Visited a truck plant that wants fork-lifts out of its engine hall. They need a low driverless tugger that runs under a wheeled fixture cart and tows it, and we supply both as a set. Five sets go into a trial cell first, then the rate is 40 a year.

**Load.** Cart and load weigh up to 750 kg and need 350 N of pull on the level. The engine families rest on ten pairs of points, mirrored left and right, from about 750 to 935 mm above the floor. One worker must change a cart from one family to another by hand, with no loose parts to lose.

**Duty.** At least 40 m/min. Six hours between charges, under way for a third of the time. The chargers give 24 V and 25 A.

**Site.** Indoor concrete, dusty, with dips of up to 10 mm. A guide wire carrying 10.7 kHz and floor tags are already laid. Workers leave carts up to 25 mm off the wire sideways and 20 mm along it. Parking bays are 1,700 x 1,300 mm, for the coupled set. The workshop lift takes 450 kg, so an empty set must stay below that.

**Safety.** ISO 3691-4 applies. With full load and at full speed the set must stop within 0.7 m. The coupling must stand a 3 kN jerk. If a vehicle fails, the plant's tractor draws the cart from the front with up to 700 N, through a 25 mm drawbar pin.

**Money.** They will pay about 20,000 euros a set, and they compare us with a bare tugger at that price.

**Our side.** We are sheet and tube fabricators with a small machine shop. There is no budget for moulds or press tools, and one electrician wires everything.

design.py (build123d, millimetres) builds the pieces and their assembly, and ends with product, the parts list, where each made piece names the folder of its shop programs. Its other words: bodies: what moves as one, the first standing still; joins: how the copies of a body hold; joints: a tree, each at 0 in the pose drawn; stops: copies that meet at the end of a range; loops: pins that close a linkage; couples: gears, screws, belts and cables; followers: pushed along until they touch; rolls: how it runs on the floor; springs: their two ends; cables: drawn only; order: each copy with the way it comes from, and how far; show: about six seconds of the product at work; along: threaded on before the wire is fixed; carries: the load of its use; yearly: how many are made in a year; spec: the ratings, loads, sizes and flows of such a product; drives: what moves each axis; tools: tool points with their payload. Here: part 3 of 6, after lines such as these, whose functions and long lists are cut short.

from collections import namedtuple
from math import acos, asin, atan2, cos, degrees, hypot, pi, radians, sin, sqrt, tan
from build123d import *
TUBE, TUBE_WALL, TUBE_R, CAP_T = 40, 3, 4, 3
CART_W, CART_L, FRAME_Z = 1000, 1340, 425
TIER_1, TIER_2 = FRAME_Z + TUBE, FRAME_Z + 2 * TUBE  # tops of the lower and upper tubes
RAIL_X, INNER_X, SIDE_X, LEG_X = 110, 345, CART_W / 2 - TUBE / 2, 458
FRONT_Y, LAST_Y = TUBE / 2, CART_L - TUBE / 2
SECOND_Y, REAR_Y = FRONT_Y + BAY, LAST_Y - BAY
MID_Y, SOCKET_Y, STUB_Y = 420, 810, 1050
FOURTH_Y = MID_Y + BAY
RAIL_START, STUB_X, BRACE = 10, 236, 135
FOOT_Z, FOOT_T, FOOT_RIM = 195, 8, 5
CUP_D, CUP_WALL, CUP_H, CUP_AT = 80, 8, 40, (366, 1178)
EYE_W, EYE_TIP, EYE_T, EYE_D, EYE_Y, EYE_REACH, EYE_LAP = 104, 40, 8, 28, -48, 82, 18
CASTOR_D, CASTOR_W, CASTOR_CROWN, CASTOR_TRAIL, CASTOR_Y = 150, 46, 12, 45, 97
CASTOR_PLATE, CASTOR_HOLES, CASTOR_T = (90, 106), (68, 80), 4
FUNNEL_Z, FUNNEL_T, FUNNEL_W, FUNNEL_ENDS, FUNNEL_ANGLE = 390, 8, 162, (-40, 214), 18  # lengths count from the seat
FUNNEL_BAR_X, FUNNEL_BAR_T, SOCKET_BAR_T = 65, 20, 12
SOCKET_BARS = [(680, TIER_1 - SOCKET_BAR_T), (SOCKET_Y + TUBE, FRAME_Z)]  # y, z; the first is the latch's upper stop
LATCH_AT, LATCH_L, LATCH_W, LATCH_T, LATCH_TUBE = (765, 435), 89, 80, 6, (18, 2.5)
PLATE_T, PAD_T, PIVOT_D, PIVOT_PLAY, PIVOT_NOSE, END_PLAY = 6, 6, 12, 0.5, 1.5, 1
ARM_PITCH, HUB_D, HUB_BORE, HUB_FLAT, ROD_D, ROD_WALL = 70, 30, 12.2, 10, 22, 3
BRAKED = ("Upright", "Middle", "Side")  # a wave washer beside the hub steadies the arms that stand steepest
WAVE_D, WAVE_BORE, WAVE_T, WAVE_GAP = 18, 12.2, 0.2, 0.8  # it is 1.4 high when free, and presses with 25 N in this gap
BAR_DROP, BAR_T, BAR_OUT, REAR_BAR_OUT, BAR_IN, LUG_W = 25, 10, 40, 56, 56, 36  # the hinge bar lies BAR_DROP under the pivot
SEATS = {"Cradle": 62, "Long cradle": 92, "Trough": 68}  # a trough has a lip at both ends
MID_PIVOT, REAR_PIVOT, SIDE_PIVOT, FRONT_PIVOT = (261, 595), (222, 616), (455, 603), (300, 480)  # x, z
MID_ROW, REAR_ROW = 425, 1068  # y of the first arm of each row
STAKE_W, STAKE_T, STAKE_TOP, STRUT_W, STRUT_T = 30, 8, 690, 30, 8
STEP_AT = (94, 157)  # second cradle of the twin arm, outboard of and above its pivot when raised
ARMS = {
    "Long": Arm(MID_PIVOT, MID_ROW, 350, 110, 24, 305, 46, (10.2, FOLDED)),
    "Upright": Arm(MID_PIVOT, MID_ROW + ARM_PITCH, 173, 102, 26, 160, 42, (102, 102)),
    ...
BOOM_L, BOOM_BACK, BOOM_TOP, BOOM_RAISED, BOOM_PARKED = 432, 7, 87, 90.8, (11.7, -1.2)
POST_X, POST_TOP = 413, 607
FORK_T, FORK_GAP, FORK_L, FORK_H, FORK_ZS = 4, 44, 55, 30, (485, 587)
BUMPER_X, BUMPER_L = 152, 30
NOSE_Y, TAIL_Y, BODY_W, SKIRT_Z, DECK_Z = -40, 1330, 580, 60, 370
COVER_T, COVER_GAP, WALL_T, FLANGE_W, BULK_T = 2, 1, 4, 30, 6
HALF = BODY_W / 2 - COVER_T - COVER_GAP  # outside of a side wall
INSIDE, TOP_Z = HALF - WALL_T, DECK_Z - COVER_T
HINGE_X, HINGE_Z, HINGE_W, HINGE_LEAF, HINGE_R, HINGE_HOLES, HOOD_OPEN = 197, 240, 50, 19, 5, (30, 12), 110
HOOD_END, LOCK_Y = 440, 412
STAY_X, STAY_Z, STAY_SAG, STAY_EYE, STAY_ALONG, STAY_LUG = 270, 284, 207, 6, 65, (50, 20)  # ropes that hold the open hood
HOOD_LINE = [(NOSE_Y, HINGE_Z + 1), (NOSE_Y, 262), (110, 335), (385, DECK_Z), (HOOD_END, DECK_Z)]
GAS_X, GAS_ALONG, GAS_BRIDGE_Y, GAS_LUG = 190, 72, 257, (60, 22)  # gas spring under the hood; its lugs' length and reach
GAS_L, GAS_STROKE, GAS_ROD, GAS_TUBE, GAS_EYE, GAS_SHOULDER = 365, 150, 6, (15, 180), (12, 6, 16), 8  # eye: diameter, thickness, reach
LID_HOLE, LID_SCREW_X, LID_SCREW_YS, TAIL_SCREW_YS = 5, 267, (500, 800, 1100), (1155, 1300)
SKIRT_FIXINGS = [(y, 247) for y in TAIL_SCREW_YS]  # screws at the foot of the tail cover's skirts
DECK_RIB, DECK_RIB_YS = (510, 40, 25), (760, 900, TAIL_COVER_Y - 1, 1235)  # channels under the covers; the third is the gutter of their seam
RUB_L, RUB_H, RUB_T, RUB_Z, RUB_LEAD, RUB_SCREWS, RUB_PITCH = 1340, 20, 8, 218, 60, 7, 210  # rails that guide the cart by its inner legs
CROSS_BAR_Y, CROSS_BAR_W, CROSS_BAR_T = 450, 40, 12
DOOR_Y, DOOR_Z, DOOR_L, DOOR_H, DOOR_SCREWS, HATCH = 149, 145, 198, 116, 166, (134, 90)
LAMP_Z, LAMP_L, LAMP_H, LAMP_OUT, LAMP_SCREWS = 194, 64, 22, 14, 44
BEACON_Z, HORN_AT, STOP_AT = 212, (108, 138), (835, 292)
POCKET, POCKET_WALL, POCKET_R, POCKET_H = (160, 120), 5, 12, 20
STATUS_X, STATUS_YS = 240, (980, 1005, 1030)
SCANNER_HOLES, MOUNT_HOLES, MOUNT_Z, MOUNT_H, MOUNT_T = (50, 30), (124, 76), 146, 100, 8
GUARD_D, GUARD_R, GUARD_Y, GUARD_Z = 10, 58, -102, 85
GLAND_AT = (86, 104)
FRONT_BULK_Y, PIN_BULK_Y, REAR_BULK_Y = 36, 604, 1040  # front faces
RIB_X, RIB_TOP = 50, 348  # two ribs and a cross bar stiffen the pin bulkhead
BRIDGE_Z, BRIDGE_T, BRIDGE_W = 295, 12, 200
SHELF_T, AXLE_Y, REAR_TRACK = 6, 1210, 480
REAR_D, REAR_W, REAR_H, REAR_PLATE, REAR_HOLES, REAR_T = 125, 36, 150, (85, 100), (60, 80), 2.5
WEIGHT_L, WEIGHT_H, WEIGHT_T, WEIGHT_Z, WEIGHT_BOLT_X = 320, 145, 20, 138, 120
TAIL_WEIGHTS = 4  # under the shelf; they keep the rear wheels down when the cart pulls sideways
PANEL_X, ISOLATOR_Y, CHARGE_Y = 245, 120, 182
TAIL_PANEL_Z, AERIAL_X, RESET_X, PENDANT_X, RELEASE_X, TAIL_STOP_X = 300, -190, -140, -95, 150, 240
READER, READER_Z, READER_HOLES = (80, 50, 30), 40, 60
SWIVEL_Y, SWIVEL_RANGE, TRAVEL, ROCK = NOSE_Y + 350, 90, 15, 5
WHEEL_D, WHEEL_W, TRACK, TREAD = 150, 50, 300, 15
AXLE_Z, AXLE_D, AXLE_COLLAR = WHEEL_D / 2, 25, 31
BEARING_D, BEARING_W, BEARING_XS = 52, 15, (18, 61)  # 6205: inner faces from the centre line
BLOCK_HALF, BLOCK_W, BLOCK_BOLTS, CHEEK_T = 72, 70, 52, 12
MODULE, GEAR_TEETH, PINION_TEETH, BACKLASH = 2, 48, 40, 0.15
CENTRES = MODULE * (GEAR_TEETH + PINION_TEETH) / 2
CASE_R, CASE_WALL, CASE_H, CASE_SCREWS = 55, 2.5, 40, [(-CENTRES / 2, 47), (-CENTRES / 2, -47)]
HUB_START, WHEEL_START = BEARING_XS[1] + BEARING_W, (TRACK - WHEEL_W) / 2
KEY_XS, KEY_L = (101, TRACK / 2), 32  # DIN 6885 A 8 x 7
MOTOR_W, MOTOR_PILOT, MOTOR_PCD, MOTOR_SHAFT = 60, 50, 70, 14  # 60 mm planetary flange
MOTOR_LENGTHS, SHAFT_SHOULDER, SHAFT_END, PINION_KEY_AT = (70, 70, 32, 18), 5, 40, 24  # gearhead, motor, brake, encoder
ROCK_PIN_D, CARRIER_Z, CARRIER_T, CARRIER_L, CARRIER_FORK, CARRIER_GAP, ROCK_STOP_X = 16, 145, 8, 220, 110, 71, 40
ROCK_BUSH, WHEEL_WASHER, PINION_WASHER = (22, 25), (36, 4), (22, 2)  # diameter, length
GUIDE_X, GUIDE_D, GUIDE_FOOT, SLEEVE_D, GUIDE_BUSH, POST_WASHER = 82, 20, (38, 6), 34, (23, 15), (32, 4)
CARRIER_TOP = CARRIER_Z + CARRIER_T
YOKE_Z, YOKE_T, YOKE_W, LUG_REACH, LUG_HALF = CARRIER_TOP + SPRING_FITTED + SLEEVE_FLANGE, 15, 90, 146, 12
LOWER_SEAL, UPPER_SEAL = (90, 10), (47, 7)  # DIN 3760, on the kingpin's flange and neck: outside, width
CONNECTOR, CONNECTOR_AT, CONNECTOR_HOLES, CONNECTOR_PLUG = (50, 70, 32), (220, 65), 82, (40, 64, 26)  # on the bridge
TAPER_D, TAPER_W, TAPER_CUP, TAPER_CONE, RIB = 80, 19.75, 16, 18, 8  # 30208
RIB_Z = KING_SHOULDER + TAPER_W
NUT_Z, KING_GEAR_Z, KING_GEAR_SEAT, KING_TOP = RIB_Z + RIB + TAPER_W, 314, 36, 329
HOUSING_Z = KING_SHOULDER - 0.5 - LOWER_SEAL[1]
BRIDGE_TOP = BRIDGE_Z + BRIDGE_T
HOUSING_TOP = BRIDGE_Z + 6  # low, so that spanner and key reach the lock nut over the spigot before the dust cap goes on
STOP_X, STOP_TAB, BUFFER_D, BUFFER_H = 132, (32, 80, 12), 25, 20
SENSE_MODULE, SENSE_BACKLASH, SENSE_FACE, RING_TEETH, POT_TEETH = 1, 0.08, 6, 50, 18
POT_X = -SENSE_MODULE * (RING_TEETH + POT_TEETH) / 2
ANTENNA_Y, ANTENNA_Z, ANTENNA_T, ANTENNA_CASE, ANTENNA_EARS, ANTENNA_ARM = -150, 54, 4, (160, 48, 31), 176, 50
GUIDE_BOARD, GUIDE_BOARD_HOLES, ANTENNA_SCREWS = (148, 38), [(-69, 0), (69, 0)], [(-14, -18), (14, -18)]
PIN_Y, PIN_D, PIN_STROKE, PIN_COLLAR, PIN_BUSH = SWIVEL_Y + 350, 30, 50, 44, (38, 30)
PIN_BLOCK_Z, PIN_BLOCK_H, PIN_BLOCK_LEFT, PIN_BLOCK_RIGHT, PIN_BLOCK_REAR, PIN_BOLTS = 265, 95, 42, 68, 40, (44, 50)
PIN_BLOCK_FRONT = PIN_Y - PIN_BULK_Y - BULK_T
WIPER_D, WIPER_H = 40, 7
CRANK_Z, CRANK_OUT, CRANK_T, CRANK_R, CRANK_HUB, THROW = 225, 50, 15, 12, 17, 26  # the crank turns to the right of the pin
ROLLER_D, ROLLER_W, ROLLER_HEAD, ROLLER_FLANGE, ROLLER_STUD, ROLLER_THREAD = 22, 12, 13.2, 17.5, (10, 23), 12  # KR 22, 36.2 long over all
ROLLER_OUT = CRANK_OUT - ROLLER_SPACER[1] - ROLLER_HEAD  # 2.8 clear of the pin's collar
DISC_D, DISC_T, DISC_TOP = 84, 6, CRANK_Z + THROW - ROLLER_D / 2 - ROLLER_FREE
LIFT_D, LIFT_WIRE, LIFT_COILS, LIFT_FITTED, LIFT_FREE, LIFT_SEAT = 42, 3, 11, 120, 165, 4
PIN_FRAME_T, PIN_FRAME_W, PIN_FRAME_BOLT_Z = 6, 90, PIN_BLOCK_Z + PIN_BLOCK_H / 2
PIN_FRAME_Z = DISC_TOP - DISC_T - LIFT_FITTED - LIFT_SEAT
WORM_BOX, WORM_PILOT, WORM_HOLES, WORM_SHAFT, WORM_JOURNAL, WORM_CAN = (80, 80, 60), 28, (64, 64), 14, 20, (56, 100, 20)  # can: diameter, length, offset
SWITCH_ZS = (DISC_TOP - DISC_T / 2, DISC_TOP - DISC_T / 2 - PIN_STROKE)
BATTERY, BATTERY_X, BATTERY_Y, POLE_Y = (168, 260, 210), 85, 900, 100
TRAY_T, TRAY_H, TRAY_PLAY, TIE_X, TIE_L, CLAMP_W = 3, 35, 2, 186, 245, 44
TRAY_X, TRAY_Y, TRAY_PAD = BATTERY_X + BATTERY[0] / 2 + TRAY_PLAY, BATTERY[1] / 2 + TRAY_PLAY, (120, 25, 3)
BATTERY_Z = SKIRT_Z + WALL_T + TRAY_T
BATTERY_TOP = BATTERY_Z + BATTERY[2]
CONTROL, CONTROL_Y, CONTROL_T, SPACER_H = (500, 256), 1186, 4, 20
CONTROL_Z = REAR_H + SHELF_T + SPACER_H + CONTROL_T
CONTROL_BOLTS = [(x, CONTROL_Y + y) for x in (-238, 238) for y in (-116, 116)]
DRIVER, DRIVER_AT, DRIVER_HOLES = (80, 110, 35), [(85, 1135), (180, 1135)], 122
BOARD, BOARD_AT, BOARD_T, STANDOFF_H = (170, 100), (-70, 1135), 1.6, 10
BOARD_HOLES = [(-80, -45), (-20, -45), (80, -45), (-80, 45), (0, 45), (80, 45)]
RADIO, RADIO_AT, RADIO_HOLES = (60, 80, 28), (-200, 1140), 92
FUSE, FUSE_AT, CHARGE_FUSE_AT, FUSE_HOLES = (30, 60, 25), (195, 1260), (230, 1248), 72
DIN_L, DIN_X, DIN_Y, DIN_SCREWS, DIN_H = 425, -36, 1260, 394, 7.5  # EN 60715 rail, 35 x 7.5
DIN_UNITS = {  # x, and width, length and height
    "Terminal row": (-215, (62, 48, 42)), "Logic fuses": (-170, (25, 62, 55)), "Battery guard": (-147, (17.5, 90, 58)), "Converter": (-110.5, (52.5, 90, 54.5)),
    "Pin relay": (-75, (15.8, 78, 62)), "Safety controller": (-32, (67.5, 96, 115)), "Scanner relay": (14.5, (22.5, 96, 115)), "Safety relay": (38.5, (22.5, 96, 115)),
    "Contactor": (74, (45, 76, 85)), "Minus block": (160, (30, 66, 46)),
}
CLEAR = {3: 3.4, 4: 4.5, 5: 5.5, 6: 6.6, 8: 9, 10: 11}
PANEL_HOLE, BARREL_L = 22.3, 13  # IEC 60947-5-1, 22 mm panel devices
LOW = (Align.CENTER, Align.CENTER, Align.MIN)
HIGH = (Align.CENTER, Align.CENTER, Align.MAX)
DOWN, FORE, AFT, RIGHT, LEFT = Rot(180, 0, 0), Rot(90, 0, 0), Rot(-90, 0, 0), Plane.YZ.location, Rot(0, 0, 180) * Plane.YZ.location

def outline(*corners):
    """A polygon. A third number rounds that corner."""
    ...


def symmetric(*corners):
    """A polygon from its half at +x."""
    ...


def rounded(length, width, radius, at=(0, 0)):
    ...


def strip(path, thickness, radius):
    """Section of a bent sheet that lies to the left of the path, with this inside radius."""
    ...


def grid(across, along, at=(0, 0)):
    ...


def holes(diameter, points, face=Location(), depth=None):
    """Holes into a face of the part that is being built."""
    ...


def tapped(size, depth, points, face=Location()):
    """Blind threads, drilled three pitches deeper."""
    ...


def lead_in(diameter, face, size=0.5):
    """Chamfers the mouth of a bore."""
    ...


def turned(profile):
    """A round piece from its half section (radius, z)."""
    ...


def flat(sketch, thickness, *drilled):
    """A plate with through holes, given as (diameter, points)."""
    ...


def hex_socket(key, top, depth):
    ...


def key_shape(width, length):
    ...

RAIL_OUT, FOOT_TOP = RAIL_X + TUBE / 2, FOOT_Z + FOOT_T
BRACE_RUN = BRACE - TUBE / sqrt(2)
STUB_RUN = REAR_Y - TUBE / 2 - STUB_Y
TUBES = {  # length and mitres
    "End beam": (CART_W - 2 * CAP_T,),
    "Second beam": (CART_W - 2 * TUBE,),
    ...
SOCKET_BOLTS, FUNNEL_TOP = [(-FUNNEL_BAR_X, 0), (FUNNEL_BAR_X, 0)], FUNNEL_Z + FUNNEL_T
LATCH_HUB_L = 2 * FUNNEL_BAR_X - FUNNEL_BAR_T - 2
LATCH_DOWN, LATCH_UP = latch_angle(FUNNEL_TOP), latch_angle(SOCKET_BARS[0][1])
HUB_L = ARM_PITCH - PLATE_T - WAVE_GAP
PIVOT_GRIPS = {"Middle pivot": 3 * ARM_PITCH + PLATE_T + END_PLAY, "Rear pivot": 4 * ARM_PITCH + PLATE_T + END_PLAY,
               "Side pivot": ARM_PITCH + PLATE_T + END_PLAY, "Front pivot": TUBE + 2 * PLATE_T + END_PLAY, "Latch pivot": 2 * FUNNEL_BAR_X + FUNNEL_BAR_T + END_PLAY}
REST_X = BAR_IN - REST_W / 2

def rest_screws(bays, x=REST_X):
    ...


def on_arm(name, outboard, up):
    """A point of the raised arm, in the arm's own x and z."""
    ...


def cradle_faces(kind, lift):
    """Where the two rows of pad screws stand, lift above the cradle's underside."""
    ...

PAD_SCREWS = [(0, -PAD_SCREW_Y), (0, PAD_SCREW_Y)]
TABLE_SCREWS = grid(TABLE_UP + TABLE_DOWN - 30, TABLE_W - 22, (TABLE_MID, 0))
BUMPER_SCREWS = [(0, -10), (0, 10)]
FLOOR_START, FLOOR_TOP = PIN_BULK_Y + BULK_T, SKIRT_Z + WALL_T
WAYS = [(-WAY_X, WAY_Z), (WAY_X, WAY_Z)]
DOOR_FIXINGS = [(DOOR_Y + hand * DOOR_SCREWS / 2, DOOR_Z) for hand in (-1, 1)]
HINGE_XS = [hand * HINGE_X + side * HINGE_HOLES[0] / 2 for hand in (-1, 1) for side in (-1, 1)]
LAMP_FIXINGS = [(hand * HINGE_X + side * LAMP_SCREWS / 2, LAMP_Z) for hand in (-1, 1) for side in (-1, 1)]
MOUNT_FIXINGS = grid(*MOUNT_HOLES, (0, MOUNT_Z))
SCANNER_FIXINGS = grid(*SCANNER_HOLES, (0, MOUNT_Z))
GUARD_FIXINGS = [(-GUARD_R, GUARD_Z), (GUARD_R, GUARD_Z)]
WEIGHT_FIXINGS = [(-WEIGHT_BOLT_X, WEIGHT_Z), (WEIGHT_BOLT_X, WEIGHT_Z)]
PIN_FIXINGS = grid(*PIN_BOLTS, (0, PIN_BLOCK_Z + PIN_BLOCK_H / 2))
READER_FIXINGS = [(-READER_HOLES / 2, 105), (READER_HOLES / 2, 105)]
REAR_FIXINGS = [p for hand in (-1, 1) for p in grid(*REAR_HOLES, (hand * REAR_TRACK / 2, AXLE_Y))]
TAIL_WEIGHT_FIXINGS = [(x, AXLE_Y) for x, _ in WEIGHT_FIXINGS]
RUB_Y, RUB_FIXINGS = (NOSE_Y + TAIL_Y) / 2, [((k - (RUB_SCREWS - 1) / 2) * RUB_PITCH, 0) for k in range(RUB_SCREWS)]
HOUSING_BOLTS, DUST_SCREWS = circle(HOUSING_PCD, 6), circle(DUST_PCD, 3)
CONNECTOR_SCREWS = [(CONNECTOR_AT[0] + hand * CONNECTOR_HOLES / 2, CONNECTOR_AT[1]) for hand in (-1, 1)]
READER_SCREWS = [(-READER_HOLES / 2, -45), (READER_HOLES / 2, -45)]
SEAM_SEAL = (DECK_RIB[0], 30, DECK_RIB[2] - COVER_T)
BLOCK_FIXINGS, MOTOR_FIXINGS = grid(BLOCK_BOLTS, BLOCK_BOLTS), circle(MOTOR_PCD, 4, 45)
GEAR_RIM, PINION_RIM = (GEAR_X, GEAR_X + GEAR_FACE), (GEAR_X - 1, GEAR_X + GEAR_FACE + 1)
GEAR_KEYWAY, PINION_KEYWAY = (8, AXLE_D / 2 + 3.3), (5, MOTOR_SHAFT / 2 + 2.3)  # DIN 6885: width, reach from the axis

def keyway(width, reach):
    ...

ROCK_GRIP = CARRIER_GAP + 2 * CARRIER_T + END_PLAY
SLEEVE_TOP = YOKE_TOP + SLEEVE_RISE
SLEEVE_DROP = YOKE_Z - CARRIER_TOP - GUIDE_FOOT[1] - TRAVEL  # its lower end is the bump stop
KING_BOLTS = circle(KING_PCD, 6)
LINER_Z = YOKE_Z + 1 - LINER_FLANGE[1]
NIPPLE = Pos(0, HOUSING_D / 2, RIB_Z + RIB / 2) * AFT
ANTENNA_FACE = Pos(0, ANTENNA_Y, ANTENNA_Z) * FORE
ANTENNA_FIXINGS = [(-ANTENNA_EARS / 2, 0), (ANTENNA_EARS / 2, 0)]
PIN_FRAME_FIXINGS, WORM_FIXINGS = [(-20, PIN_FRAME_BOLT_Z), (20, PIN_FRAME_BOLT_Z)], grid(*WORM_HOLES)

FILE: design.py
def make_pin_housing():
    top = PIN_BLOCK_Z + PIN_BLOCK_H
    with BuildPart() as block:
        extrude(Pos(0, 0, PIN_BLOCK_Z) * outline((-PIN_BLOCK_LEFT, -PIN_BLOCK_FRONT), (PIN_BLOCK_RIGHT, -PIN_BLOCK_FRONT), (PIN_BLOCK_RIGHT, PIN_BLOCK_REAR), (-PIN_BLOCK_LEFT, PIN_BLOCK_REAR)), PIN_BLOCK_H)
        holes(PIN_BUSH[0], [(0, 0)], Pos(0, 0, top))
        holes(WIPER_D, [(0, 0)], Pos(0, 0, top), WIPER_H)
        lead_in(WIPER_D, Pos(0, 0, top))
        lead_in(PIN_BUSH[0], Pos(0, 0, PIN_BLOCK_Z) * DOWN)
        tapped(10, 20, PIN_FIXINGS, Pos(0, -PIN_BLOCK_FRONT, 0) * FORE)
        tapped(8, 16, PIN_FRAME_FIXINGS, Pos(PIN_BLOCK_RIGHT, 0, 0) * RIGHT)
    return block.part


def make_wiper():
    return turned([(PIN_D / 2 + 2, 0), (WIPER_D / 2, 0), (WIPER_D / 2, WIPER_H), (PIN_D / 2 - 0.5, WIPER_H), (PIN_D / 2 - 0.5, WIPER_H - 2)])  # the lip is squeezed by a tenth


def make_pin_frame():
    """Hangs on the housing's right side; carries the gearmotor and the foot of the spring."""
    back, under = PIN_BLOCK_RIGHT + PIN_FRAME_T, PIN_FRAME_Z - PIN_FRAME_T
    face = Pos(0, PIN_BLOCK_RIGHT, 0) * FORE
    with BuildPart() as frame:
        extrude(Plane.YZ * strip([(-26, under), (back, under), (back, PIN_FRAME_BOLT_Z + 20)], PIN_FRAME_T, PIN_FRAME_T), PIN_FRAME_W / 2, both=True)
        holes(CLEAR[8], PIN_FRAME_FIXINGS, face)
        holes(WORM_PILOT + 0.4, [(0, CRANK_Z)], face)
        holes(CLEAR[6], WORM_FIXINGS, face * Pos(0, CRANK_Z))
        holes(CLEAR[6], [(0, 0)])
    return frame.part


WORM_SHOULDER = PIN_BLOCK_RIGHT + PIN_FRAME_T - CRANK_OUT - CRANK_T  # of the shaft, from the gearbox's face
WORM_REACH = WORM_SHOULDER + CRANK_T - 0.5
CRANK_KEY_L, CRANK_KEY_AT = 12, (WORM_SHOULDER + WORM_REACH) / 2


def crank_blank():
    shape = outline((-CRANK_R, THROW + CRANK_R, CRANK_R - 1), (-CRANK_HUB, -CRANK_HUB, 12), (CRANK_HUB, -CRANK_HUB, 12), (CRANK_HUB, CRANK_R), (CRANK_R, THROW + CRANK_R, CRANK_R - 1))
    return flat(shape, CRANK_T, (WORM_SHAFT, [(0, 0)]))


def make_crank():
    """A key carries its torque; an end screw draws it against the shaft's shoulder, which sets the roller's gap to the pin."""
    with BuildPart() as crank:
        add(crank_blank())
        holes(ROLLER_STUD[0], [(0, THROW)])
        keyway(*PINION_KEYWAY)
    return crank.part


def make_roller_stud():
    """The cam follower's stud with its flange and thrust washer, from its outer face."""
    (d, length), flange = ROLLER_STUD, ROLLER_FLANGE / 2
    with BuildPart() as stud:
        revolve(Plane.XZ * outline((0, 0), (flange, 0), (flange, -ROLLER_HEAD), (d / 2, -ROLLER_HEAD), (d / 2, -ROLLER_HEAD - length), (0, -ROLLER_HEAD - length)), Axis.Z)
        hex_socket(5, 0, 4)
    return stud.part


def make_roller_ring():
    bore, edge = ROLLER_FLANGE / 2 + 0.05, (ROLLER_W - ROLLER_HEAD) / 2
    return turned([(bore, edge), (ROLLER_D / 2, edge), (ROLLER_D / 2, edge - ROLLER_W), (bore, edge - ROLLER_W)])


def make_worm_gearbox():
    with BuildPart() as box:
        extrude(rounded(*WORM_BOX[:2], 8), -WORM_BOX[2])
        Cylinder(WORM_PILOT / 2, 3, align=LOW)
        holes(WORM_JOURNAL + 0.1, [(0, 0)], depth=WORM_BOX[2] - 5)
        holes(6, WORM_FIXINGS, depth=12)
    return box.part


def make_worm_motor():
    d, length, offset = WORM_CAN
    with BuildPart() as motor:
        with Locations(Pos(-offset, -WORM_BOX[1] / 2, -WORM_BOX[2] / 2) * FORE):
            Cylinder(d / 2, length, align=LOW)
    return motor.part


def make_worm_shaft():
    r, journal, back = WORM_SHAFT / 2 - 0.005, WORM_JOURNAL / 2, 6 - WORM_BOX[2]
    with BuildPart() as shaft:
        revolve(Plane.XZ * outline((0, back), (journal, back), (journal, WORM_SHOULDER), (r, WORM_SHOULDER), (r, WORM_REACH - 0.5), (r - 0.5, WORM_REACH), (0, WORM_REACH)), Axis.Z)
        extrude(Pos(WORM_SHAFT / 2 - 3, 0, CRANK_KEY_AT) * Rot(0, 90, 0) * key_shape(5, CRANK_KEY_L), 4, mode=Mode.SUBTRACT)
        holes(5, [(0, 0)], Pos(0, 0, WORM_REACH), 15)
    return shaft.part


def make_proximity_switch():
    return turned([(0, 0), (6, 0), (6, -40), (5, -40), (5, -50), (0, -50)])


# ================================================================ batteries and controls
def make_battery():
    with BuildPart() as battery:
        extrude(rounded(*BATTERY[:2], 6), BATTERY[2])
        chamfer(battery.edges().group_by(Axis.Z)[0], 3)
        with Locations((0, -POLE_Y, BATTERY[2]), (0, POLE_Y, BATTERY[2])):
            Cylinder(9, 8, align=LOW)
    return battery.part


def make_tie_rod():
    with BuildPart() as tie:
        Cylinder(4, TIE_L, align=HIGH)
    return tie.part


def ears(at, pitch):
    return [(at[0], at[1] + hand * pitch / 2) for hand in (-1, 1)]


UNIT_SCREWS = [p for at in DRIVER_AT for p in ears(at, DRIVER_HOLES)] + ears(RADIO_AT, RADIO_HOLES) + ears(FUSE_AT, FUSE_HOLES) + ears(CHARGE_FUSE_AT, FUSE_HOLES)
DIN_FIXINGS = [(DIN_X + hand * DIN_SCREWS / 2, DIN_Y) for hand in (-1, 1)]
BOARD_FIXINGS = [(BOARD_AT[0] + x, BOARD_AT[1] + y) for x, y in BOARD_HOLES]


def make_control_plate():
    return flat(rounded(*CONTROL, 6, (0, CONTROL_Y)), CONTROL_T, (CLEAR[6], CONTROL_BOLTS), (4, UNIT_SCREWS + DIN_FIXINGS), (3, BOARD_FIXINGS))


def make_control_board():
    return flat(rounded(*BOARD, 3), BOARD_T, (3.2, BOARD_HOLES))


def make_flanged_unit(size, pitch, fins=0):
    """A driver, radio, socket or fuse holder on a foot with two screw holes."""
    width, length, height = size
    with BuildPart() as unit:
        extrude(rounded(width, pitch + 12, 2), 2)
        extrude(rounded(width, length, 2), height)
        holes(CLEAR[4], ears((0, 0), pitch))
        if fins:
            with Locations((0, 0, height)):
                with GridLocations(width / (fins + 1), 0, fins, 1):
                    Box(4, length / 2, 12, mode=Mode.SUBTRACT)
    return unit.part


def make_din_rail():
    with BuildPart() as rail:
        section = symmetric((13.5, 0), (13.5, DIN_H - 1), (17.5, DIN_H - 1), (17.5, DIN_H), (12.5, DIN_H), (12.5, 1))
        extrude(Plane.YZ * section, DIN_L / 2, both=True)
        holes(CLEAR[4], [(-DIN_SCREWS / 2, 0), (DIN_SCREWS / 2, 0)])
    return rail.part


def make_din_unit(name):
    """A module that hooks round the rail's lips, with a terminal shelf at each end."""
    width, length, height = DIN_UNITS[name][1]
    side = symmetric((17.6, 0), (17.6, -1.1), (16.9, -1.1), (16.9, -3.5), (length / 2, -3.5), (length / 2, height - 12), (length / 2 - 14, height - 12), (length / 2 - 14, height))
    with BuildPart() as unit:
        extrude(Plane.YZ * side, width / 2, both=True)
    return unit.part


def make_tag_reader():
    with BuildPart() as reader:
        extrude(rounded(*READER[:2], 6), READER[2])
        holes(4, [(x, 0) for x, _ in READER_SCREWS], Pos(0, 0, READER[2]), 9)
        Cylinder(6, READER[2] + 14, align=LOW)  # M12 plug
    return reader.part


# ================================================================ where every copy stands
def both(place, thickness=None):
    """The place and its mirror image, left first. A plate of this thickness is turned over."""
    plane = Plane(place)
    origin, across, up = [Vector(-v.X, v.Y, v.Z) for v in (plane.origin, plane.x_dir, plane.z_dir)]
    image = Plane(origin, across, up) if thickness is None else Plane(origin + up * thickness, across, -up)
    return [image.location, place] if plane.origin.X > 0 else [place, image.location]


def pairs(places, thickness=None):
    return [p for place in places for p in both(place, thickness)]


def on(faces, points, turn=Location()):
    """Places at points on one face, or on each of a list of faces."""
    return [face * Pos(*p) * turn for face in (faces if isinstance(faces, list) else [faces]) for p in points]


def crosswise(x0, x1, y, z):
    return Pos((x0 + x1) / 2, y, z)


def lengthwise(x, y0, y1, z):
    return Pos(x, (y0 + y1) / 2, z) * Rot(0, 0, 90)


def upright(x, y, z, name):
    return Pos(x, y, z + TUBES[name][0] / 2) * Rot(0, -90, 0)


def wall_face(y):
    """A plane across the vehicle, seen from the front."""
    return Pos(0, y, 0) * FORE


def arm_frames(name):
    """Left and right arm: x along the rod, z toward the fin."""
    arm = ARMS[name]
    headings = (90, 90) if name == "Side" else (0, 180)
    return [Pos(hand * arm.pivot[0], arm.y, arm.pivot[1]) * Rot(0, 0, heading) * Rot(0, -angle, 0) for hand, heading, angle in zip((-1, 1), headings, arm.parked)]


def seat_frames(name, corner):
    """Cradles that lie level when the arm is raised, with their corner at this x and z of the arm."""
    (ox, oz), (ux, uz) = on_arm(name, 1, 0), on_arm(name, 0, 1)
    return [frame * Plane((corner[0], 0, corner[1]), (ox, 0, oz), (ux, 0, uz)).location for frame in arm_frames(name)]


def head_frames(name):
    x, z = on_arm(name, ARMS[name].corner, 0)
    return seat_frames(name, (ARMS[name].rod + x, z))


Z0, Z1, END_X = FRAME_Z + TUBE / 2, TIER_1 + TUBE / 2, CART_W / 2 - CAP_T
MID_BAR, REAR_BAR, SIDE_BAR = [Pos(-x, y, z - BAR_DROP) for (x, z), y in ((MID_PIVOT, MID_ROW + ARM_PITCH), (REAR_PIVOT, REAR_ROW + 1.5 * ARM_PITCH), (SIDE_PIVOT, SECOND_Y))]
STRUT_IN = BAR_IN - STRUT_T
CASTORS = [Pos(hand * LEG_X, y, FOOT_Z) for y in (CASTOR_Y, CART_L - CASTOR_Y) for hand in (-1, 1)]
CASTOR_AXLES = on(CASTORS, [(0, CASTOR_TRAIL, CASTOR_D / 2 - FOOT_Z)], RIGHT)
BOOMS = [Pos(hand * FRONT_PIVOT[0], FRONT_Y, FRONT_PIVOT[1]) * Rot(0, 0, 90 + 90 * hand) * Rot(0, -angle, 0) for hand, angle in zip((-1, 1), BOOM_PARKED)]
HEADS = [  # kind, arm, left and right place
    *[("Cradle", name, head_frames(name)) for name in ("Long", "Upright", "Low", "Short")], ("Cradle", "Twin", seat_frames("Twin", on_arm("Twin", *STEP_AT))),
    ("Cradle", "Front", [boom * Plane((BOOM_L, 0, BOOM_TOP + 2 - SEATS["Cradle"]), (0, 0, -1), (1, 0, 0)).location for boom in BOOMS]),
    ("Long cradle", "Twin", head_frames("Twin")), *[("Trough", name, head_frames(name)) for name in ("Middle", "Steep")],
]
TABLES = seat_frames("Side", (ARMS["Side"].rod, 0))
PIVOTS = {"Middle pivot": both(MID_BAR * Pos(0, 0, BAR_DROP) * FORE), "Rear pivot": both(REAR_BAR * Pos(0, 0, BAR_DROP) * FORE),
          "Side pivot": both(SIDE_BAR * Pos(0, 0, BAR_DROP) * RIGHT), "Front pivot": both(Pos(FRONT_PIVOT[0], FRONT_Y, FRONT_PIVOT[1]) * FORE),
          "Latch pivot": [Pos(0, *LATCH_AT) * RIGHT]}
BUMPERS = [Pos(BUMPER_X, FRONT_Y, TIER_1)]
LATCH = Pos(0, *LATCH_AT) * Rot(LATCH_DOWN, 0, 0)

PLACES = {  # the cart
    "End beam": [Pos(0, y, Z0) for y in (FRONT_Y, LAST_Y)],
    "Second beam": [Pos(0, SECOND_Y, Z0)],
    "Side rail": both(lengthwise(SIDE_X, FRONT_Y, MID_Y, Z0)),
    "Inner rail": both(lengthwise(INNER_X, SECOND_Y, MID_Y, Z0)),
    "Short rail": both(lengthwise(INNER_X, MID_Y + TUBE / 2, FOURTH_Y + TUBE / 2 - CAP_T, Z0)),
    "Lower rail": both(lengthwise(RAIL_X, SECOND_Y, LAST_Y, Z0)),
    "Upper rail": both(lengthwise(RAIL_X, RAIL_START, CART_L, Z1)),
    "Outrigger": pairs([crosswise(RAIL_OUT, END_X, y, z) for z in (Z0, Z1) for y in (MID_Y, REAR_Y)]),
    "Rung": [Pos(0, y, Z0) for y in (MID_Y, FOURTH_Y, SOCKET_Y, STUB_Y)],
    "Fourth beam": both(crosswise(RAIL_X, INNER_X, FOURTH_Y, Z0)),
    "Tie": pairs([lengthwise(INNER_X, FRONT_Y, SECOND_Y, Z0), lengthwise(MID_PIVOT[0], MID_Y, FOURTH_Y, Z0),
                  *[lengthwise(x, REAR_Y, LAST_Y, Z0) for x in (REAR_PIVOT[0], INNER_X, SIDE_X)],
                  *[lengthwise(LEG_X, *ys, FOOT_TOP + TUBE / 2) for ys in ((FRONT_Y, SECOND_Y), (REAR_Y, LAST_Y))]]),
    "Corner brace": both(Pos(INNER_X + (TUBE + BRACE_RUN) / 2, MID_Y + (TUBE + BRACE_RUN) / 2, Z0) * Rot(0, 0, 135), 0),
    "Stub beam": both(crosswise(RAIL_OUT, STUB_X, STUB_Y, Z0), 0),
    "Rear brace": both(Pos(STUB_X + STUB_RUN / 2, STUB_Y + STUB_RUN / 2, Z0) * Rot(0, 0, 45), 0),
    "Leg": pairs([upright(x, y, FOOT_TOP, "Leg") for end, beam in ((FRONT_Y, SECOND_Y), (LAST_Y, REAR_Y)) for x, y in ((LEG_X, end), (SIDE_X, beam), (INNER_X, beam))]),
    "Foot tube": pairs([crosswise(INNER_X, SIDE_X, y, FOOT_TOP + TUBE / 2) for y in (SECOND_Y, REAR_Y)]),
    "Front post": both(upright(POST_X, FRONT_Y, TIER_1, "Front post")),
    "Side post": both(upright(SIDE_PIVOT[0], SECOND_Y, TIER_1, "Side post")),
    "Short post": both(upright(MID_PIVOT[0], MID_Y, TIER_2, "Short post")),
    "Middle post": both(upright(MID_PIVOT[0], FOURTH_Y, TIER_1, "Middle post")),
    "Rear post": pairs([upright(REAR_PIVOT[0], y, TIER_1, "Rear post") for y in (STUB_Y, LAST_Y)]),
    "Tube cap": pairs([*[Pos(END_X, y, Z0) * RIGHT for y in (FRONT_Y, LAST_Y)], *[Pos(END_X, y, z) * RIGHT for z in (Z0, Z1) for y in (MID_Y, REAR_Y)],
                       Pos(RAIL_X, RAIL_START + CAP_T, Z1) * FORE, Pos(RAIL_X, CART_L - CAP_T, Z1) * AFT,
                       Pos(INNER_X, FOURTH_Y + TUBE / 2 - CAP_T, Z0) * AFT, Pos(POST_X, FRONT_Y, POST_TOP - CAP_T)]) + on(BOOMS, [(-BOOM_BACK, 0, BOOM_TOP - TUBE / 2)], LEFT),
    "Foot plate": pairs([Pos(LEG_X, CASTOR_Y, FOOT_Z), Pos(LEG_X, CART_L - CASTOR_Y, FOOT_TOP) * DOWN], FOOT_T),
    "Locating cup": both(Pos(*CUP_AT, FOOT_Z) * DOWN),
    "Tow eye": [Pos(0, 0, TIER_1), Pos(0, 0, FRAME_Z - EYE_T)],
    "Socket bar": [Pos(0, *at) for at in SOCKET_BARS],
    "Middle hinge bar": both(MID_BAR * Pos(0, 0, -BAR_T), BAR_T),
    "Rear hinge bar": both(REAR_BAR * Pos(0, 0, -BAR_T), BAR_T),
    "Side hinge bar": both(SIDE_BAR * Pos(0, 0, -BAR_T) * Rot(0, 0, 90)),
    "Middle strut": both(Pos(STRUT_IN - MID_PIVOT[0], MID_Y, TIER_2) * RIGHT, STRUT_T),
    "Rear strut": both(Pos(STRUT_IN - REAR_PIVOT[0], STUB_Y, TIER_1) * RIGHT, STRUT_T),
    "Stake": [Pos(MID_PIVOT[0] + BAR_OUT, ARMS["Upright"].y + STAKE_W / 2 + 5, (TIER_2 + STAKE_TOP) / 2) * RIGHT],
    "Hinge lug": pairs([PIVOTS[name][0] * Pos(0, 0, (k - bays / 2) * ARM_PITCH - PLATE_T / 2)
                        for name, bays in (("Middle pivot", 3), ("Rear pivot", 4), ("Side pivot", 1)) for k in range(bays + 1)], PLATE_T),
    "Front lug": pairs([Pos(FRONT_PIVOT[0], y, FRONT_PIVOT[1]) * FORE for y in (0, TUBE + PLATE_T)], PLATE_T),
    "Boom fork": pairs([Pos(POST_X - TUBE / 2, FRONT_Y, z) for z in FORK_ZS]),
    "Bumper plate": BUMPERS,
    "Bumper": on(BUMPERS, [(0, 0, PLATE_T)]), "Bumper screw": on(on(BUMPERS, [(0, 0, PLATE_T + PAD_T)]), BUMPER_SCREWS),
    "Middle rest pad": both(MID_BAR * Pos(REST_X, 0, 0)),
    "Rear rest pad": both(REAR_BAR * Pos(REST_X, 0, 0)),
    **PIVOTS,
    "Pivot circlip": [pin * turn * Pos(0, 0, PIVOT_GRIPS[name] / 2 + 0.05) for name in PIVOTS for pin in PIVOTS[name] for turn in (Location(), DOWN)],

    "Hub": [frame * FORE * Pos(0, 0, WAVE_GAP / 2 * (name in BRAKED)) for name in ARMS for frame in arm_frames(name)],
    "Wave washer": [frame * FORE * Pos(0, 0, (WAVE_GAP - HUB_L) / 2) * DOWN for name in BRAKED for frame in arm_frames(name)],
    **{f"{name} rod": arm_frames(name) for name in ARMS},
    **{f"{name} fin": on(arm_frames(name), [(0, PLATE_T / 2, 0)], FORE) for name in ARMS},
    "Step gusset": on(arm_frames("Twin"), [(0, PLATE_T / 2, 0)], FORE),
    "Boom": on(BOOMS, [((BOOM_L - BOOM_BACK) / 2, 0, BOOM_TOP - TUBE / 2)]),
    "Heel": on(BOOMS, [(0, y, 0) for y in (PLATE_T + 0.5 - TUBE / 2, TUBE / 2 - 0.5)], FORE),
    **{seat + pad: [place for kind, _, places in HEADS if kind == seat for place in places] for seat in SEATS for pad in ("", " pad")},
    "Table": TABLES, "Table pad": on(TABLES, [(0, 0, PLATE_T)]),
    "Pad screw": [*on([place * face for kind, _, places in HEADS for place in places for face in cradle_faces(kind, PLATE_T + PAD_T)], PAD_SCREWS),
                  *on(on(TABLES, [(0, 0, PLATE_T + PAD_T)]), TABLE_SCREWS),
                  *pairs([*on(MID_BAR * Pos(0, 0, PAD_T), rest_screws(3)), *on(REAR_BAR * Pos(0, 0, PAD_T), rest_screws(4))])],
    "Funnel bar": both(Pos(FUNNEL_BAR_X - FUNNEL_BAR_T / 2, 0, 0) * RIGHT, FUNNEL_BAR_T),
    "Funnel plate": [Pos(0, PIN_Y, FUNNEL_Z)],
    "Latch": [LATCH * Pos(0, 0, -LATCH_T / 2)], "Latch hub": [LATCH * RIGHT * Pos(0, 0, -LATCH_HUB_L / 2)],
    "Socket bolt": on([Pos(0, y, z + SOCKET_BAR_T) for y, z in SOCKET_BARS], SOCKET_BOLTS),
    "Castor plate": CASTORS, "Castor fork": CASTORS, "Castor centre": CASTOR_AXLES, "Castor tyre": CASTOR_AXLES,
    "Castor screw": on(on(CASTORS, [(0, 0, FOOT_T)]), grid(*CASTOR_HOLES)),
    "Castor nut": on(on(CASTORS, [(0, 0, -CASTOR_T)]), grid(*CASTOR_HOLES), DOWN),
}

HERE = [Location()]
NOSE, NOSE_INSIDE = wall_face(NOSE_Y), wall_face(NOSE_Y + WALL_T)
HINGES = [Pos(hand * HINGE_X, NOSE_Y - HINGE_R, HINGE_Z) * FORE for hand in (-1, 1)]
POCKETS = both(Pos(INSIDE - POCKET_H, *STOP_AT) * RIGHT)
ISOLATOR, CHARGE = [Pos(PANEL_X, y, DOOR_Z) * RIGHT for y in (ISOLATOR_Y, CHARGE_Y)]
AERIAL, RESET, PENDANT, RELEASE, TAIL_STOP = [Pos(x, TAIL_Y, TAIL_PANEL_Z) * AFT for x in (AERIAL_X, RESET_X, PENDANT_X, RELEASE_X, TAIL_STOP_X)]
STOPS = [*POCKETS, TAIL_STOP]
RUB_RAILS = both(Pos(HALF + RUB_T / 2, RUB_Y, RUB_Z) * RIGHT)
BEACON, HORN, GLAND = on(NOSE, [(0, BEACON_Z), HORN_AT, GLAND_AT])
LOCK = Pos(0, LOCK_Y, DECK_Z)
NOSE_SLOPE, HOOD_SLOPE = [degrees(atan2(z1 - z0, y1 - y0)) for (y0, z0), (y1, z1) in zip(HOOD_LINE[1:3], HOOD_LINE[2:4])]
STAY_LUGS = both(Pos(STAY_X - WALL_T / 2, *HOOD_LINE[2]) * Rot(HOOD_SLOPE, 0, 0) * Pos(0, STAY_ALONG, -COVER_T) * RIGHT, WALL_T)
GAS_LUGS = [Pos(GAS_X, GAS_BRIDGE_Y, BRIDGE_Z) * LEFT, Pos(GAS_X, *HOOD_LINE[1]) * Rot(NOSE_SLOPE, 0, 0) * Pos(0, GAS_ALONG, -COVER_T) * LEFT]
GAS_PINS = on(GAS_LUGS, [(0, -GAS_LUG[1], PLATE_T)])
GAS_FOOT, GAS_HEAD = [(pin * Pos(0, 0, GAS_SHOULDER / 2)).position for pin in GAS_PINS]
GAS_TUBE_AT, GAS_ROD_AT = [Plane(at, GAS_HEAD - GAS_FOOT, (1, 0, 0)).location for at in (GAS_FOOT, GAS_HEAD)]
STATUS = [Pos(STATUS_X, y, DECK_Z) for y in STATUS_YS]
REAR_CASTORS = both(Pos(REAR_TRACK / 2, AXLE_Y, REAR_H))
REAR_AXLES = on(REAR_CASTORS, [(0, 0, REAR_D / 2 - REAR_H)], RIGHT)
SWIVEL, PIN = Pos(0, SWIVEL_Y, 0), Pos(0, PIN_Y, 0)
BOGIE = SWIVEL * Pos(0, 0, AXLE_Z)
SIDES = [BOGIE * LEFT, BOGIE * RIGHT]  # z runs outboard along each axle
MOTORS = on(SIDES, [(-CENTRES, 0, BLOCK_HALF)])
MESH = Rot(0, 0, 180 / PINION_TEETH)
PINIONS = on(SIDES, [(-CENTRES, 0, 0)], MESH)
GUIDES = both(SWIVEL * Pos(GUIDE_X, 0, 0))
TAPERS = [SWIVEL * Pos(0, 0, RIB_Z) * DOWN, SWIVEL * Pos(0, 0, RIB_Z + RIB)]
POT = SWIVEL * Pos(POT_X, 0, KING_TOP)
MODULE_SOCKET = SWIVEL * Pos(*CONNECTOR_AT, BRIDGE_TOP) * Rot(0, 0, 90)
STOP_Y = SWIVEL_Y - LUG_HALF - BUFFER_H
ANTENNA = SWIVEL * ANTENNA_FACE
PIN_DRIVE = PIN * Rot(0, 0, -90)
WORM = PIN_DRIVE * Pos(0, PIN_BLOCK_RIGHT + PIN_FRAME_T, CRANK_Z) * FORE
CRANK = PIN_DRIVE * Pos(0, CRANK_OUT + CRANK_T, CRANK_Z) * FORE
ROLLER = PIN_DRIVE * Pos(0, ROLLER_OUT, CRANK_Z + THROW) * FORE
SWITCH_FACE = PIN_Y - DISC_D / 2 - 2
TRAY = Pos(0, BATTERY_Y, FLOOR_TOP + TRAY_H - TRAY_PAD[1] / 2 - 2)
DECK, CONTROLS = Pos(0, 0, DECK_Z), Pos(0, 0, CONTROL_Z)


def behind(places, thickness):
    """Where the nut of a panel device sits."""
    return on(places, [(0, 0, -thickness)], DOWN)


PLACES |= {  # the vehicle
    "Left wall": HERE, "Right wall": HERE, "Nose plate": [NOSE_INSIDE], "Tail plate": [wall_face(TAIL_Y)],
    "Front bulkhead": [wall_face(FRONT_BULK_Y + BULK_T)], "Pin bulkhead": [wall_face(PIN_BULK_Y + BULK_T)], "Rear bulkhead": [wall_face(REAR_BULK_Y + BULK_T)],
    "Bridge": [SWIVEL * Pos(0, 0, BRIDGE_Z)],
    "Stop tab": both(Pos(STOP_X, STOP_Y, BRIDGE_Z) * FORE, STOP_TAB[2]),
    "Swivel buffer": both(Pos(STOP_X, STOP_Y, YOKE_Z + YOKE_T / 2) * AFT),
    "Cross bar": [Pos(0, CROSS_BAR_Y, TOP_Z - CROSS_BAR_T), Pos(0, PIN_BULK_Y - CROSS_BAR_W / 2, RIB_TOP)],
    "Bulkhead rib": both(Pos(RIB_X - BULK_T / 2, PIN_BULK_Y, 0) * RIGHT, BULK_T),
    "Stop pocket": POCKETS, "Pocket floor": on(POCKETS, [(0, 0, -WALL_T)]),
    "Floor": [Pos(0, 0, SKIRT_Z)], "Shelf": [Pos(0, 0, REAR_H)],
    "Service panel": [Pos(PANEL_X - COVER_T, DOOR_Y, DOOR_Z) * RIGHT],
    "Battery tray": [Pos(0, BATTERY_Y, FLOOR_TOP)],
    "Grommet": on([wall_face(y + BULK_T) for y in (PIN_BULK_Y, REAR_BULK_Y)], WAYS) + on(wall_face(FRONT_BULK_Y + BULK_T), WAYS[:1]),
    "Traction weight": [wall_face(FRONT_BULK_Y + BULK_T + k * WEIGHT_T) for k in (1, 2)] + [Pos(0, AXLE_Y - WEIGHT_Z, REAR_H - (k + 1) * WEIGHT_T) for k in range(TAIL_WEIGHTS)],
    "Weight bolt": on(wall_face(FRONT_BULK_Y + BULK_T + 2 * WEIGHT_T), WEIGHT_FIXINGS, DOWN),
    "Tail weight bolt": on(Pos(0, 0, REAR_H - TAIL_WEIGHTS * WEIGHT_T), TAIL_WEIGHT_FIXINGS, DOWN),
    "Weight nut": on(wall_face(FRONT_BULK_Y), WEIGHT_FIXINGS) + on(Pos(0, 0, REAR_H + SHELF_T), TAIL_WEIGHT_FIXINGS),
    "Rub rail": RUB_RAILS, "Rail screw": on(on(RUB_RAILS, [(0, 0, RUB_T / 2 - 1)]), RUB_FIXINGS),
    "Rear castor bracket": REAR_CASTORS, "Rear castor centre": REAR_AXLES, "Rear castor tyre": REAR_AXLES,
    "Rear castor bolt": on(Pos(0, 0, REAR_H - REAR_T), REAR_FIXINGS, DOWN),
    "Rear castor nut": on(Pos(0, 0, REAR_H + SHELF_T), REAR_FIXINGS),
    # covers
    "Hood": HERE, "Hood cheek": both(Pos(BODY_W / 2 - COVER_T, 0, 0) * RIGHT, COVER_T),
    "Stay lug": STAY_LUGS, "Fixed leaf": HINGES, "Hood leaf": HINGES,
    "Bridge lug": GAS_LUGS[:1], "Hood lug": GAS_LUGS[1:], "Gas spring tube": [GAS_TUBE_AT], "Gas spring rod": [GAS_ROD_AT], "Gas spring screw": GAS_PINS,
    "Hinge screw": on(wall_face(NOSE_Y - 4), [(x, HINGE_Z - HINGE_HOLES[1]) for x in HINGE_XS]),
    "Hood screw": on(wall_face(NOSE_Y - 4), [(x, HINGE_Z + HINGE_HOLES[1]) for x in HINGE_XS]),
    "Hood nut": on(wall_face(NOSE_Y + COVER_T), [(x, HINGE_Z + HINGE_HOLES[1]) for x in HINGE_XS], DOWN),
    "Lock barrel": [LOCK], "Lock cam": [LOCK], "Lock nut": behind(LOCK, COVER_T),
    "Deck lid": [Pos(0, 0, TOP_Z)], "Tail cover": HERE,
    "Deck rib": [Pos(0, y, TOP_Z - DECK_RIB[2]) for y in DECK_RIB_YS], "Seam seal": [Pos(0, DECK_RIB_YS[2], TOP_Z - SEAM_SEAL[2])],
    "Lid screw": pairs(on(DECK, [(LID_SCREW_X, y) for y in LID_SCREW_YS + TAIL_SCREW_YS])),
    "Skirt screw": pairs(on(Pos(BODY_W / 2, 0, 0) * RIGHT, SKIRT_FIXINGS)), "Skirt spacer": pairs(on(Pos(HALF, 0, 0) * RIGHT, SKIRT_FIXINGS)),
    "Door": [Pos(HALF, 0, 0) * RIGHT], "Thumb screw": on(Pos(HALF + COVER_T, 0, 0) * RIGHT, DOOR_FIXINGS),
    # fittings
    "Scanner mount": [NOSE], "Scanner housing": HERE, "Scanner optics": HERE,
    "Scanner screw": on(NOSE, SCANNER_FIXINGS, DOWN), "Mount screw": on(wall_face(NOSE_Y - MOUNT_T), MOUNT_FIXINGS), "Mount nut": on(NOSE_INSIDE, MOUNT_FIXINGS, DOWN),
    "Scanner guard": [Pos(0, NOSE_Y, GUARD_Z)], "Guard screw": on(NOSE_INSIDE, GUARD_FIXINGS, DOWN),
    "Marker lamp": on(NOSE, [(-HINGE_X, LAMP_Z), (HINGE_X, LAMP_Z)]), "Lamp screw": on(NOSE_INSIDE, LAMP_FIXINGS, DOWN),
    "Warning lamp": [BEACON], "Warning lamp nut": behind(BEACON, WALL_T), "Horn": [HORN], "Horn nut": behind(HORN, WALL_T),
    "Cable gland": [GLAND], "Gland nut": behind(GLAND, WALL_T),
    "Stop collar": STOPS, "Stop mushroom": STOPS, "Stop nut": behind(STOPS, WALL_T), "Stop contacts": on(POCKETS, [(0, 0, -BARREL_L)], Rot(0, 0, 90)) + on(TAIL_STOP, [(0, 0, -BARREL_L)]),
    "Isolator collar": [ISOLATOR], "Isolator knob": [ISOLATOR], "Isolator nut": behind(ISOLATOR, COVER_T), "Isolator contacts": on(ISOLATOR, [(0, 0, -BARREL_L)]),
    "Charge socket": [CHARGE], "Charge socket nut": behind(CHARGE, COVER_T),
    "Reset button": [RESET], "Reset nut": behind(RESET, WALL_T), "Aerial": [AERIAL], "Aerial nut": behind(AERIAL, WALL_T),
    "Pendant socket": [PENDANT], "Pendant socket nut": behind(PENDANT, WALL_T), "Release switch": [RELEASE], "Release switch nut": behind(RELEASE, WALL_T),
    "Status lamp": STATUS, "Status lamp nut": behind(STATUS, COVER_T),
    "Reader bracket": [Pos(0, PIN_BULK_Y, 0)], "Tag reader": [Pos(0, PIN_BULK_Y + READER_SCREWS[0][1], READER_Z)],
    "Reader screw": on(Pos(0, PIN_BULK_Y, READER_Z + READER[2] + ANTENNA_T), READER_SCREWS),
    "Reader bracket screw": on(wall_face(PIN_BULK_Y - ANTENNA_T), READER_FIXINGS),
    # drive module
    "Axle housing": [BOGIE],
    "Rocker bush": [BOGIE * turn * Pos(0, 0, BLOCK_W / 2 - ROCK_BUSH[1]) for turn in (FORE, AFT)],
    "Axle": SIDES, "Axle spacer": on(SIDES, [(0, 0, HUB_START)]), "Axle gear": SIDES, "Pinion": PINIONS,
    "Wheel bearing inner": on(SIDES, [(0, 0, x) for x in BEARING_XS]), "Wheel bearing outer": on(SIDES, [(0, 0, x) for x in BEARING_XS]),
    "Axle key": on(SIDES, [(AXLE_D / 2 - 4, 0, x) for x in KEY_XS], Rot(0, 90, 0)),
    "Motor plate": on(SIDES, [(0, 0, BLOCK_HALF)]),
    "Plate screw": on(on(SIDES, [(0, 0, BLOCK_HALF + CHEEK_T)]), BLOCK_FIXINGS),
    "Gearhead": MOTORS, "Motor shaft": on(MOTORS, [(0, 0)], MESH),
    "Drive motor": on(MOTORS, [(0, 0, -MOTOR_LENGTHS[0])]), "Motor brake": on(MOTORS, [(0, 0, -sum(MOTOR_LENGTHS[:2]))]),
    "Motor encoder": on(MOTORS, [(0, 0, -sum(MOTOR_LENGTHS[:3]))]),
    "Motor screw": on(on(MOTORS, [(0, 0, CHEEK_T)]), MOTOR_FIXINGS),
    "Pinion key": on(PINIONS, [(MOTOR_SHAFT / 2 - 3, 0, BLOCK_HALF + PINION_KEY_AT)], Rot(0, 90, 0)),
    "Pinion washer": on(PINIONS, [(0, 0, PINION_RIM[1])]) + [CRANK * Pos(0, 0, CRANK_T)], "Pinion screw": on(PINIONS, [(0, 0, PINION_RIM[1] + PINION_WASHER[1])]),
    "Gear case": on(SIDES, [(0, 0, BLOCK_HALF + CHEEK_T)]), "Case screw": on(on(SIDES, [(0, 0, BLOCK_HALF + CHEEK_T + CASE_H)]), CASE_SCREWS),
    "Gear seal": on(SIDES, [(0, 0, BLOCK_HALF + CHEEK_T + CASE_H - 1)], DOWN),
    "Drive wheel centre": on(SIDES, [(0, 0, TRACK / 2)]), "Drive tyre": on(SIDES, [(0, 0, TRACK / 2)]),
    "Wheel washer": on(SIDES, [(0, 0, WHEEL_START + WHEEL_W)]), "Wheel bolt": on(SIDES, [(0, 0, WHEEL_START + WHEEL_W + WHEEL_WASHER[1])]),
    "Carrier": [SWIVEL * Pos(0, 0, CARRIER_Z)], "Carrier cheek": [BOGIE * turn * Pos(0, 0, CARRIER_GAP / 2) for turn in (FORE, Rot(0, 0, 180) * FORE)], "Rock pin": [BOGIE * FORE],
    "Rock circlip": [BOGIE * turn * Pos(0, 0, ROCK_GRIP / 2 + 0.05) for turn in (FORE, AFT)],
    "Rocker buffer": both(SWIVEL * Pos(ROCK_STOP_X, 0, CARRIER_Z) * DOWN),
    "Guide post": on(GUIDES, [(0, 0, CARRIER_TOP)]), "Suspension spring": on(GUIDES, [(0, 0, CARRIER_TOP)]),
    "Post bolt": on(GUIDES, [(0, 0, CARRIER_Z)], DOWN), "Post washer": on(GUIDES, [(0, 0, SLEEVE_TOP + TRAVEL)]), "Post screw": on(GUIDES, [(0, 0, SLEEVE_TOP + TRAVEL + POST_WASHER[1])]),
    "Guide sleeve": on(GUIDES, [(0, 0, YOKE_Z)]),
    "Guide bush": on(GUIDES, [(0, 0, SLEEVE_TOP - GUIDE_BUSH[1])]) + on(GUIDES, [(0, 0, YOKE_Z - SLEEVE_DROP + GUIDE_BUSH[1])], DOWN),
    "Yoke": [SWIVEL * Pos(0, 0, YOKE_Z)], "Kingpin": [SWIVEL], "Kingpin screw": on(SWIVEL * Pos(0, 0, YOKE_Z), KING_BOLTS, DOWN),
    "Swivel housing": [SWIVEL], "Grease nipple": [SWIVEL * NIPPLE], "Swivel bearing cup": TAPERS, "Swivel bearing cone": TAPERS,
    "Lower seal": [SWIVEL * Pos(0, 0, HOUSING_Z + LOWER_SEAL[1]) * DOWN], "Upper seal": [SWIVEL * Pos(0, 0, KING_TOP) * DOWN],
    "Kingpin liner": [SWIVEL], "Cable grip": [SWIVEL * Pos(0, 0, LINER_Z)],
    "Module socket": [MODULE_SOCKET], "Module plug": [MODULE_SOCKET * Pos(-(CONNECTOR[0] + CONNECTOR_PLUG[0]) / 2, 0, (CONNECTOR[2] - CONNECTOR_PLUG[2]) / 2)],
    "Connector screw": on(SWIVEL * Pos(0, 0, BRIDGE_TOP + 2), CONNECTOR_SCREWS),
    "Shaft nut": [SWIVEL * Pos(0, 0, NUT_Z)], "Housing screw": on(SWIVEL * Pos(0, 0, BRIDGE_TOP), HOUSING_BOLTS),
    "Swivel gear": [SWIVEL * Pos(0, 0, KING_GEAR_Z)], "Sensor pinion": [SWIVEL * Pos(POT_X, 0, KING_GEAR_Z) * Rot(0, 0, 180 / POT_TEETH)],
    "Dust cap": [SWIVEL * Pos(0, 0, HOUSING_TOP)], "Dust cap screw": on(SWIVEL * Pos(0, 0, KING_TOP), DUST_SCREWS),
    "Potentiometer": [POT], "Potentiometer shaft": [POT],
    "Antenna bracket": [SWIVEL], "Antenna bracket screw": on(SWIVEL * Pos(0, 0, CARRIER_TOP + ANTENNA_T), ANTENNA_SCREWS),
    "Antenna case": [ANTENNA], "Antenna case screw": on(ANTENNA * Pos(0, 0, ANTENNA_CASE[2]), ANTENNA_FIXINGS),
    "Guide board": [ANTENNA * Pos(0, 0, STANDOFF_H)],
    "Standoff": on(ANTENNA, GUIDE_BOARD_HOLES) + on(CONTROLS, BOARD_FIXINGS),
    "Board screw": on(on(ANTENNA, GUIDE_BOARD_HOLES) + on(CONTROLS, BOARD_FIXINGS), [(0, 0, STANDOFF_H + BOARD_T)]),
    # tow pin
    "Pin housing": [PIN], "Tow pin": [PIN], "Pin frame": [PIN_DRIVE],
    "Pin bush": [PIN * Pos(0, 0, PIN_BLOCK_Z + PIN_BLOCK_H - WIPER_H - PIN_BUSH[1]), PIN * Pos(0, 0, PIN_BLOCK_Z + 1 + PIN_BUSH[1]) * DOWN],
    "Wiper": [PIN * Pos(0, 0, PIN_BLOCK_Z + PIN_BLOCK_H - WIPER_H)],
    "Pin disc": [PIN * Pos(0, 0, DISC_TOP)], "Disc screw": [PIN * Pos(0, 0, DISC_TOP - DISC_T - 6) * DOWN],
    "Lift spring": [PIN * Pos(0, 0, PIN_FRAME_Z + LIFT_SEAT)], "Spring seat": [PIN * Pos(0, 0, PIN_FRAME_Z)],
    "Seat screw": [PIN * Pos(0, 0, PIN_FRAME_Z - PIN_FRAME_T) * DOWN],
    "Pin frame screw": on(PIN * Pos(PIN_BLOCK_RIGHT + PIN_FRAME_T, 0, 0) * RIGHT, PIN_FRAME_FIXINGS),
    "Pin housing screw": on(wall_face(PIN_BULK_Y), PIN_FIXINGS),
    "Worm gearbox": [WORM], "Worm motor": [WORM], "Worm shaft": [WORM], "Worm screw": on(WORM * Pos(0, 0, PIN_FRAME_T), WORM_FIXINGS),
    "Crank": [CRANK], "Crank screw": [CRANK * Pos(0, 0, CRANK_T + PINION_WASHER[1])],
    "Crank key": [WORM * Pos(WORM_SHAFT / 2 - 3, 0, CRANK_KEY_AT) * Rot(0, 90, 0)],
    "Roller inner": [ROLLER], "Roller outer": [ROLLER], "Roller spacer": [ROLLER * Pos(0, 0, ROLLER_OUT - CRANK_OUT)],
    "Proximity switch": [Pos(0, SWITCH_FACE, z) * AFT for z in SWITCH_ZS],
    "Proximity nut": [Pos(0, y, z) * turn for y, turn in ((PIN_BULK_Y, FORE), (PIN_BULK_Y + BULK_T, AFT)) for z in SWITCH_ZS],
    # batteries and controls
    "Battery": both(Pos(BATTERY_X, BATTERY_Y, BATTERY_Z)), "Battery clamp": [Pos(0, BATTERY_Y, BATTERY_TOP)],
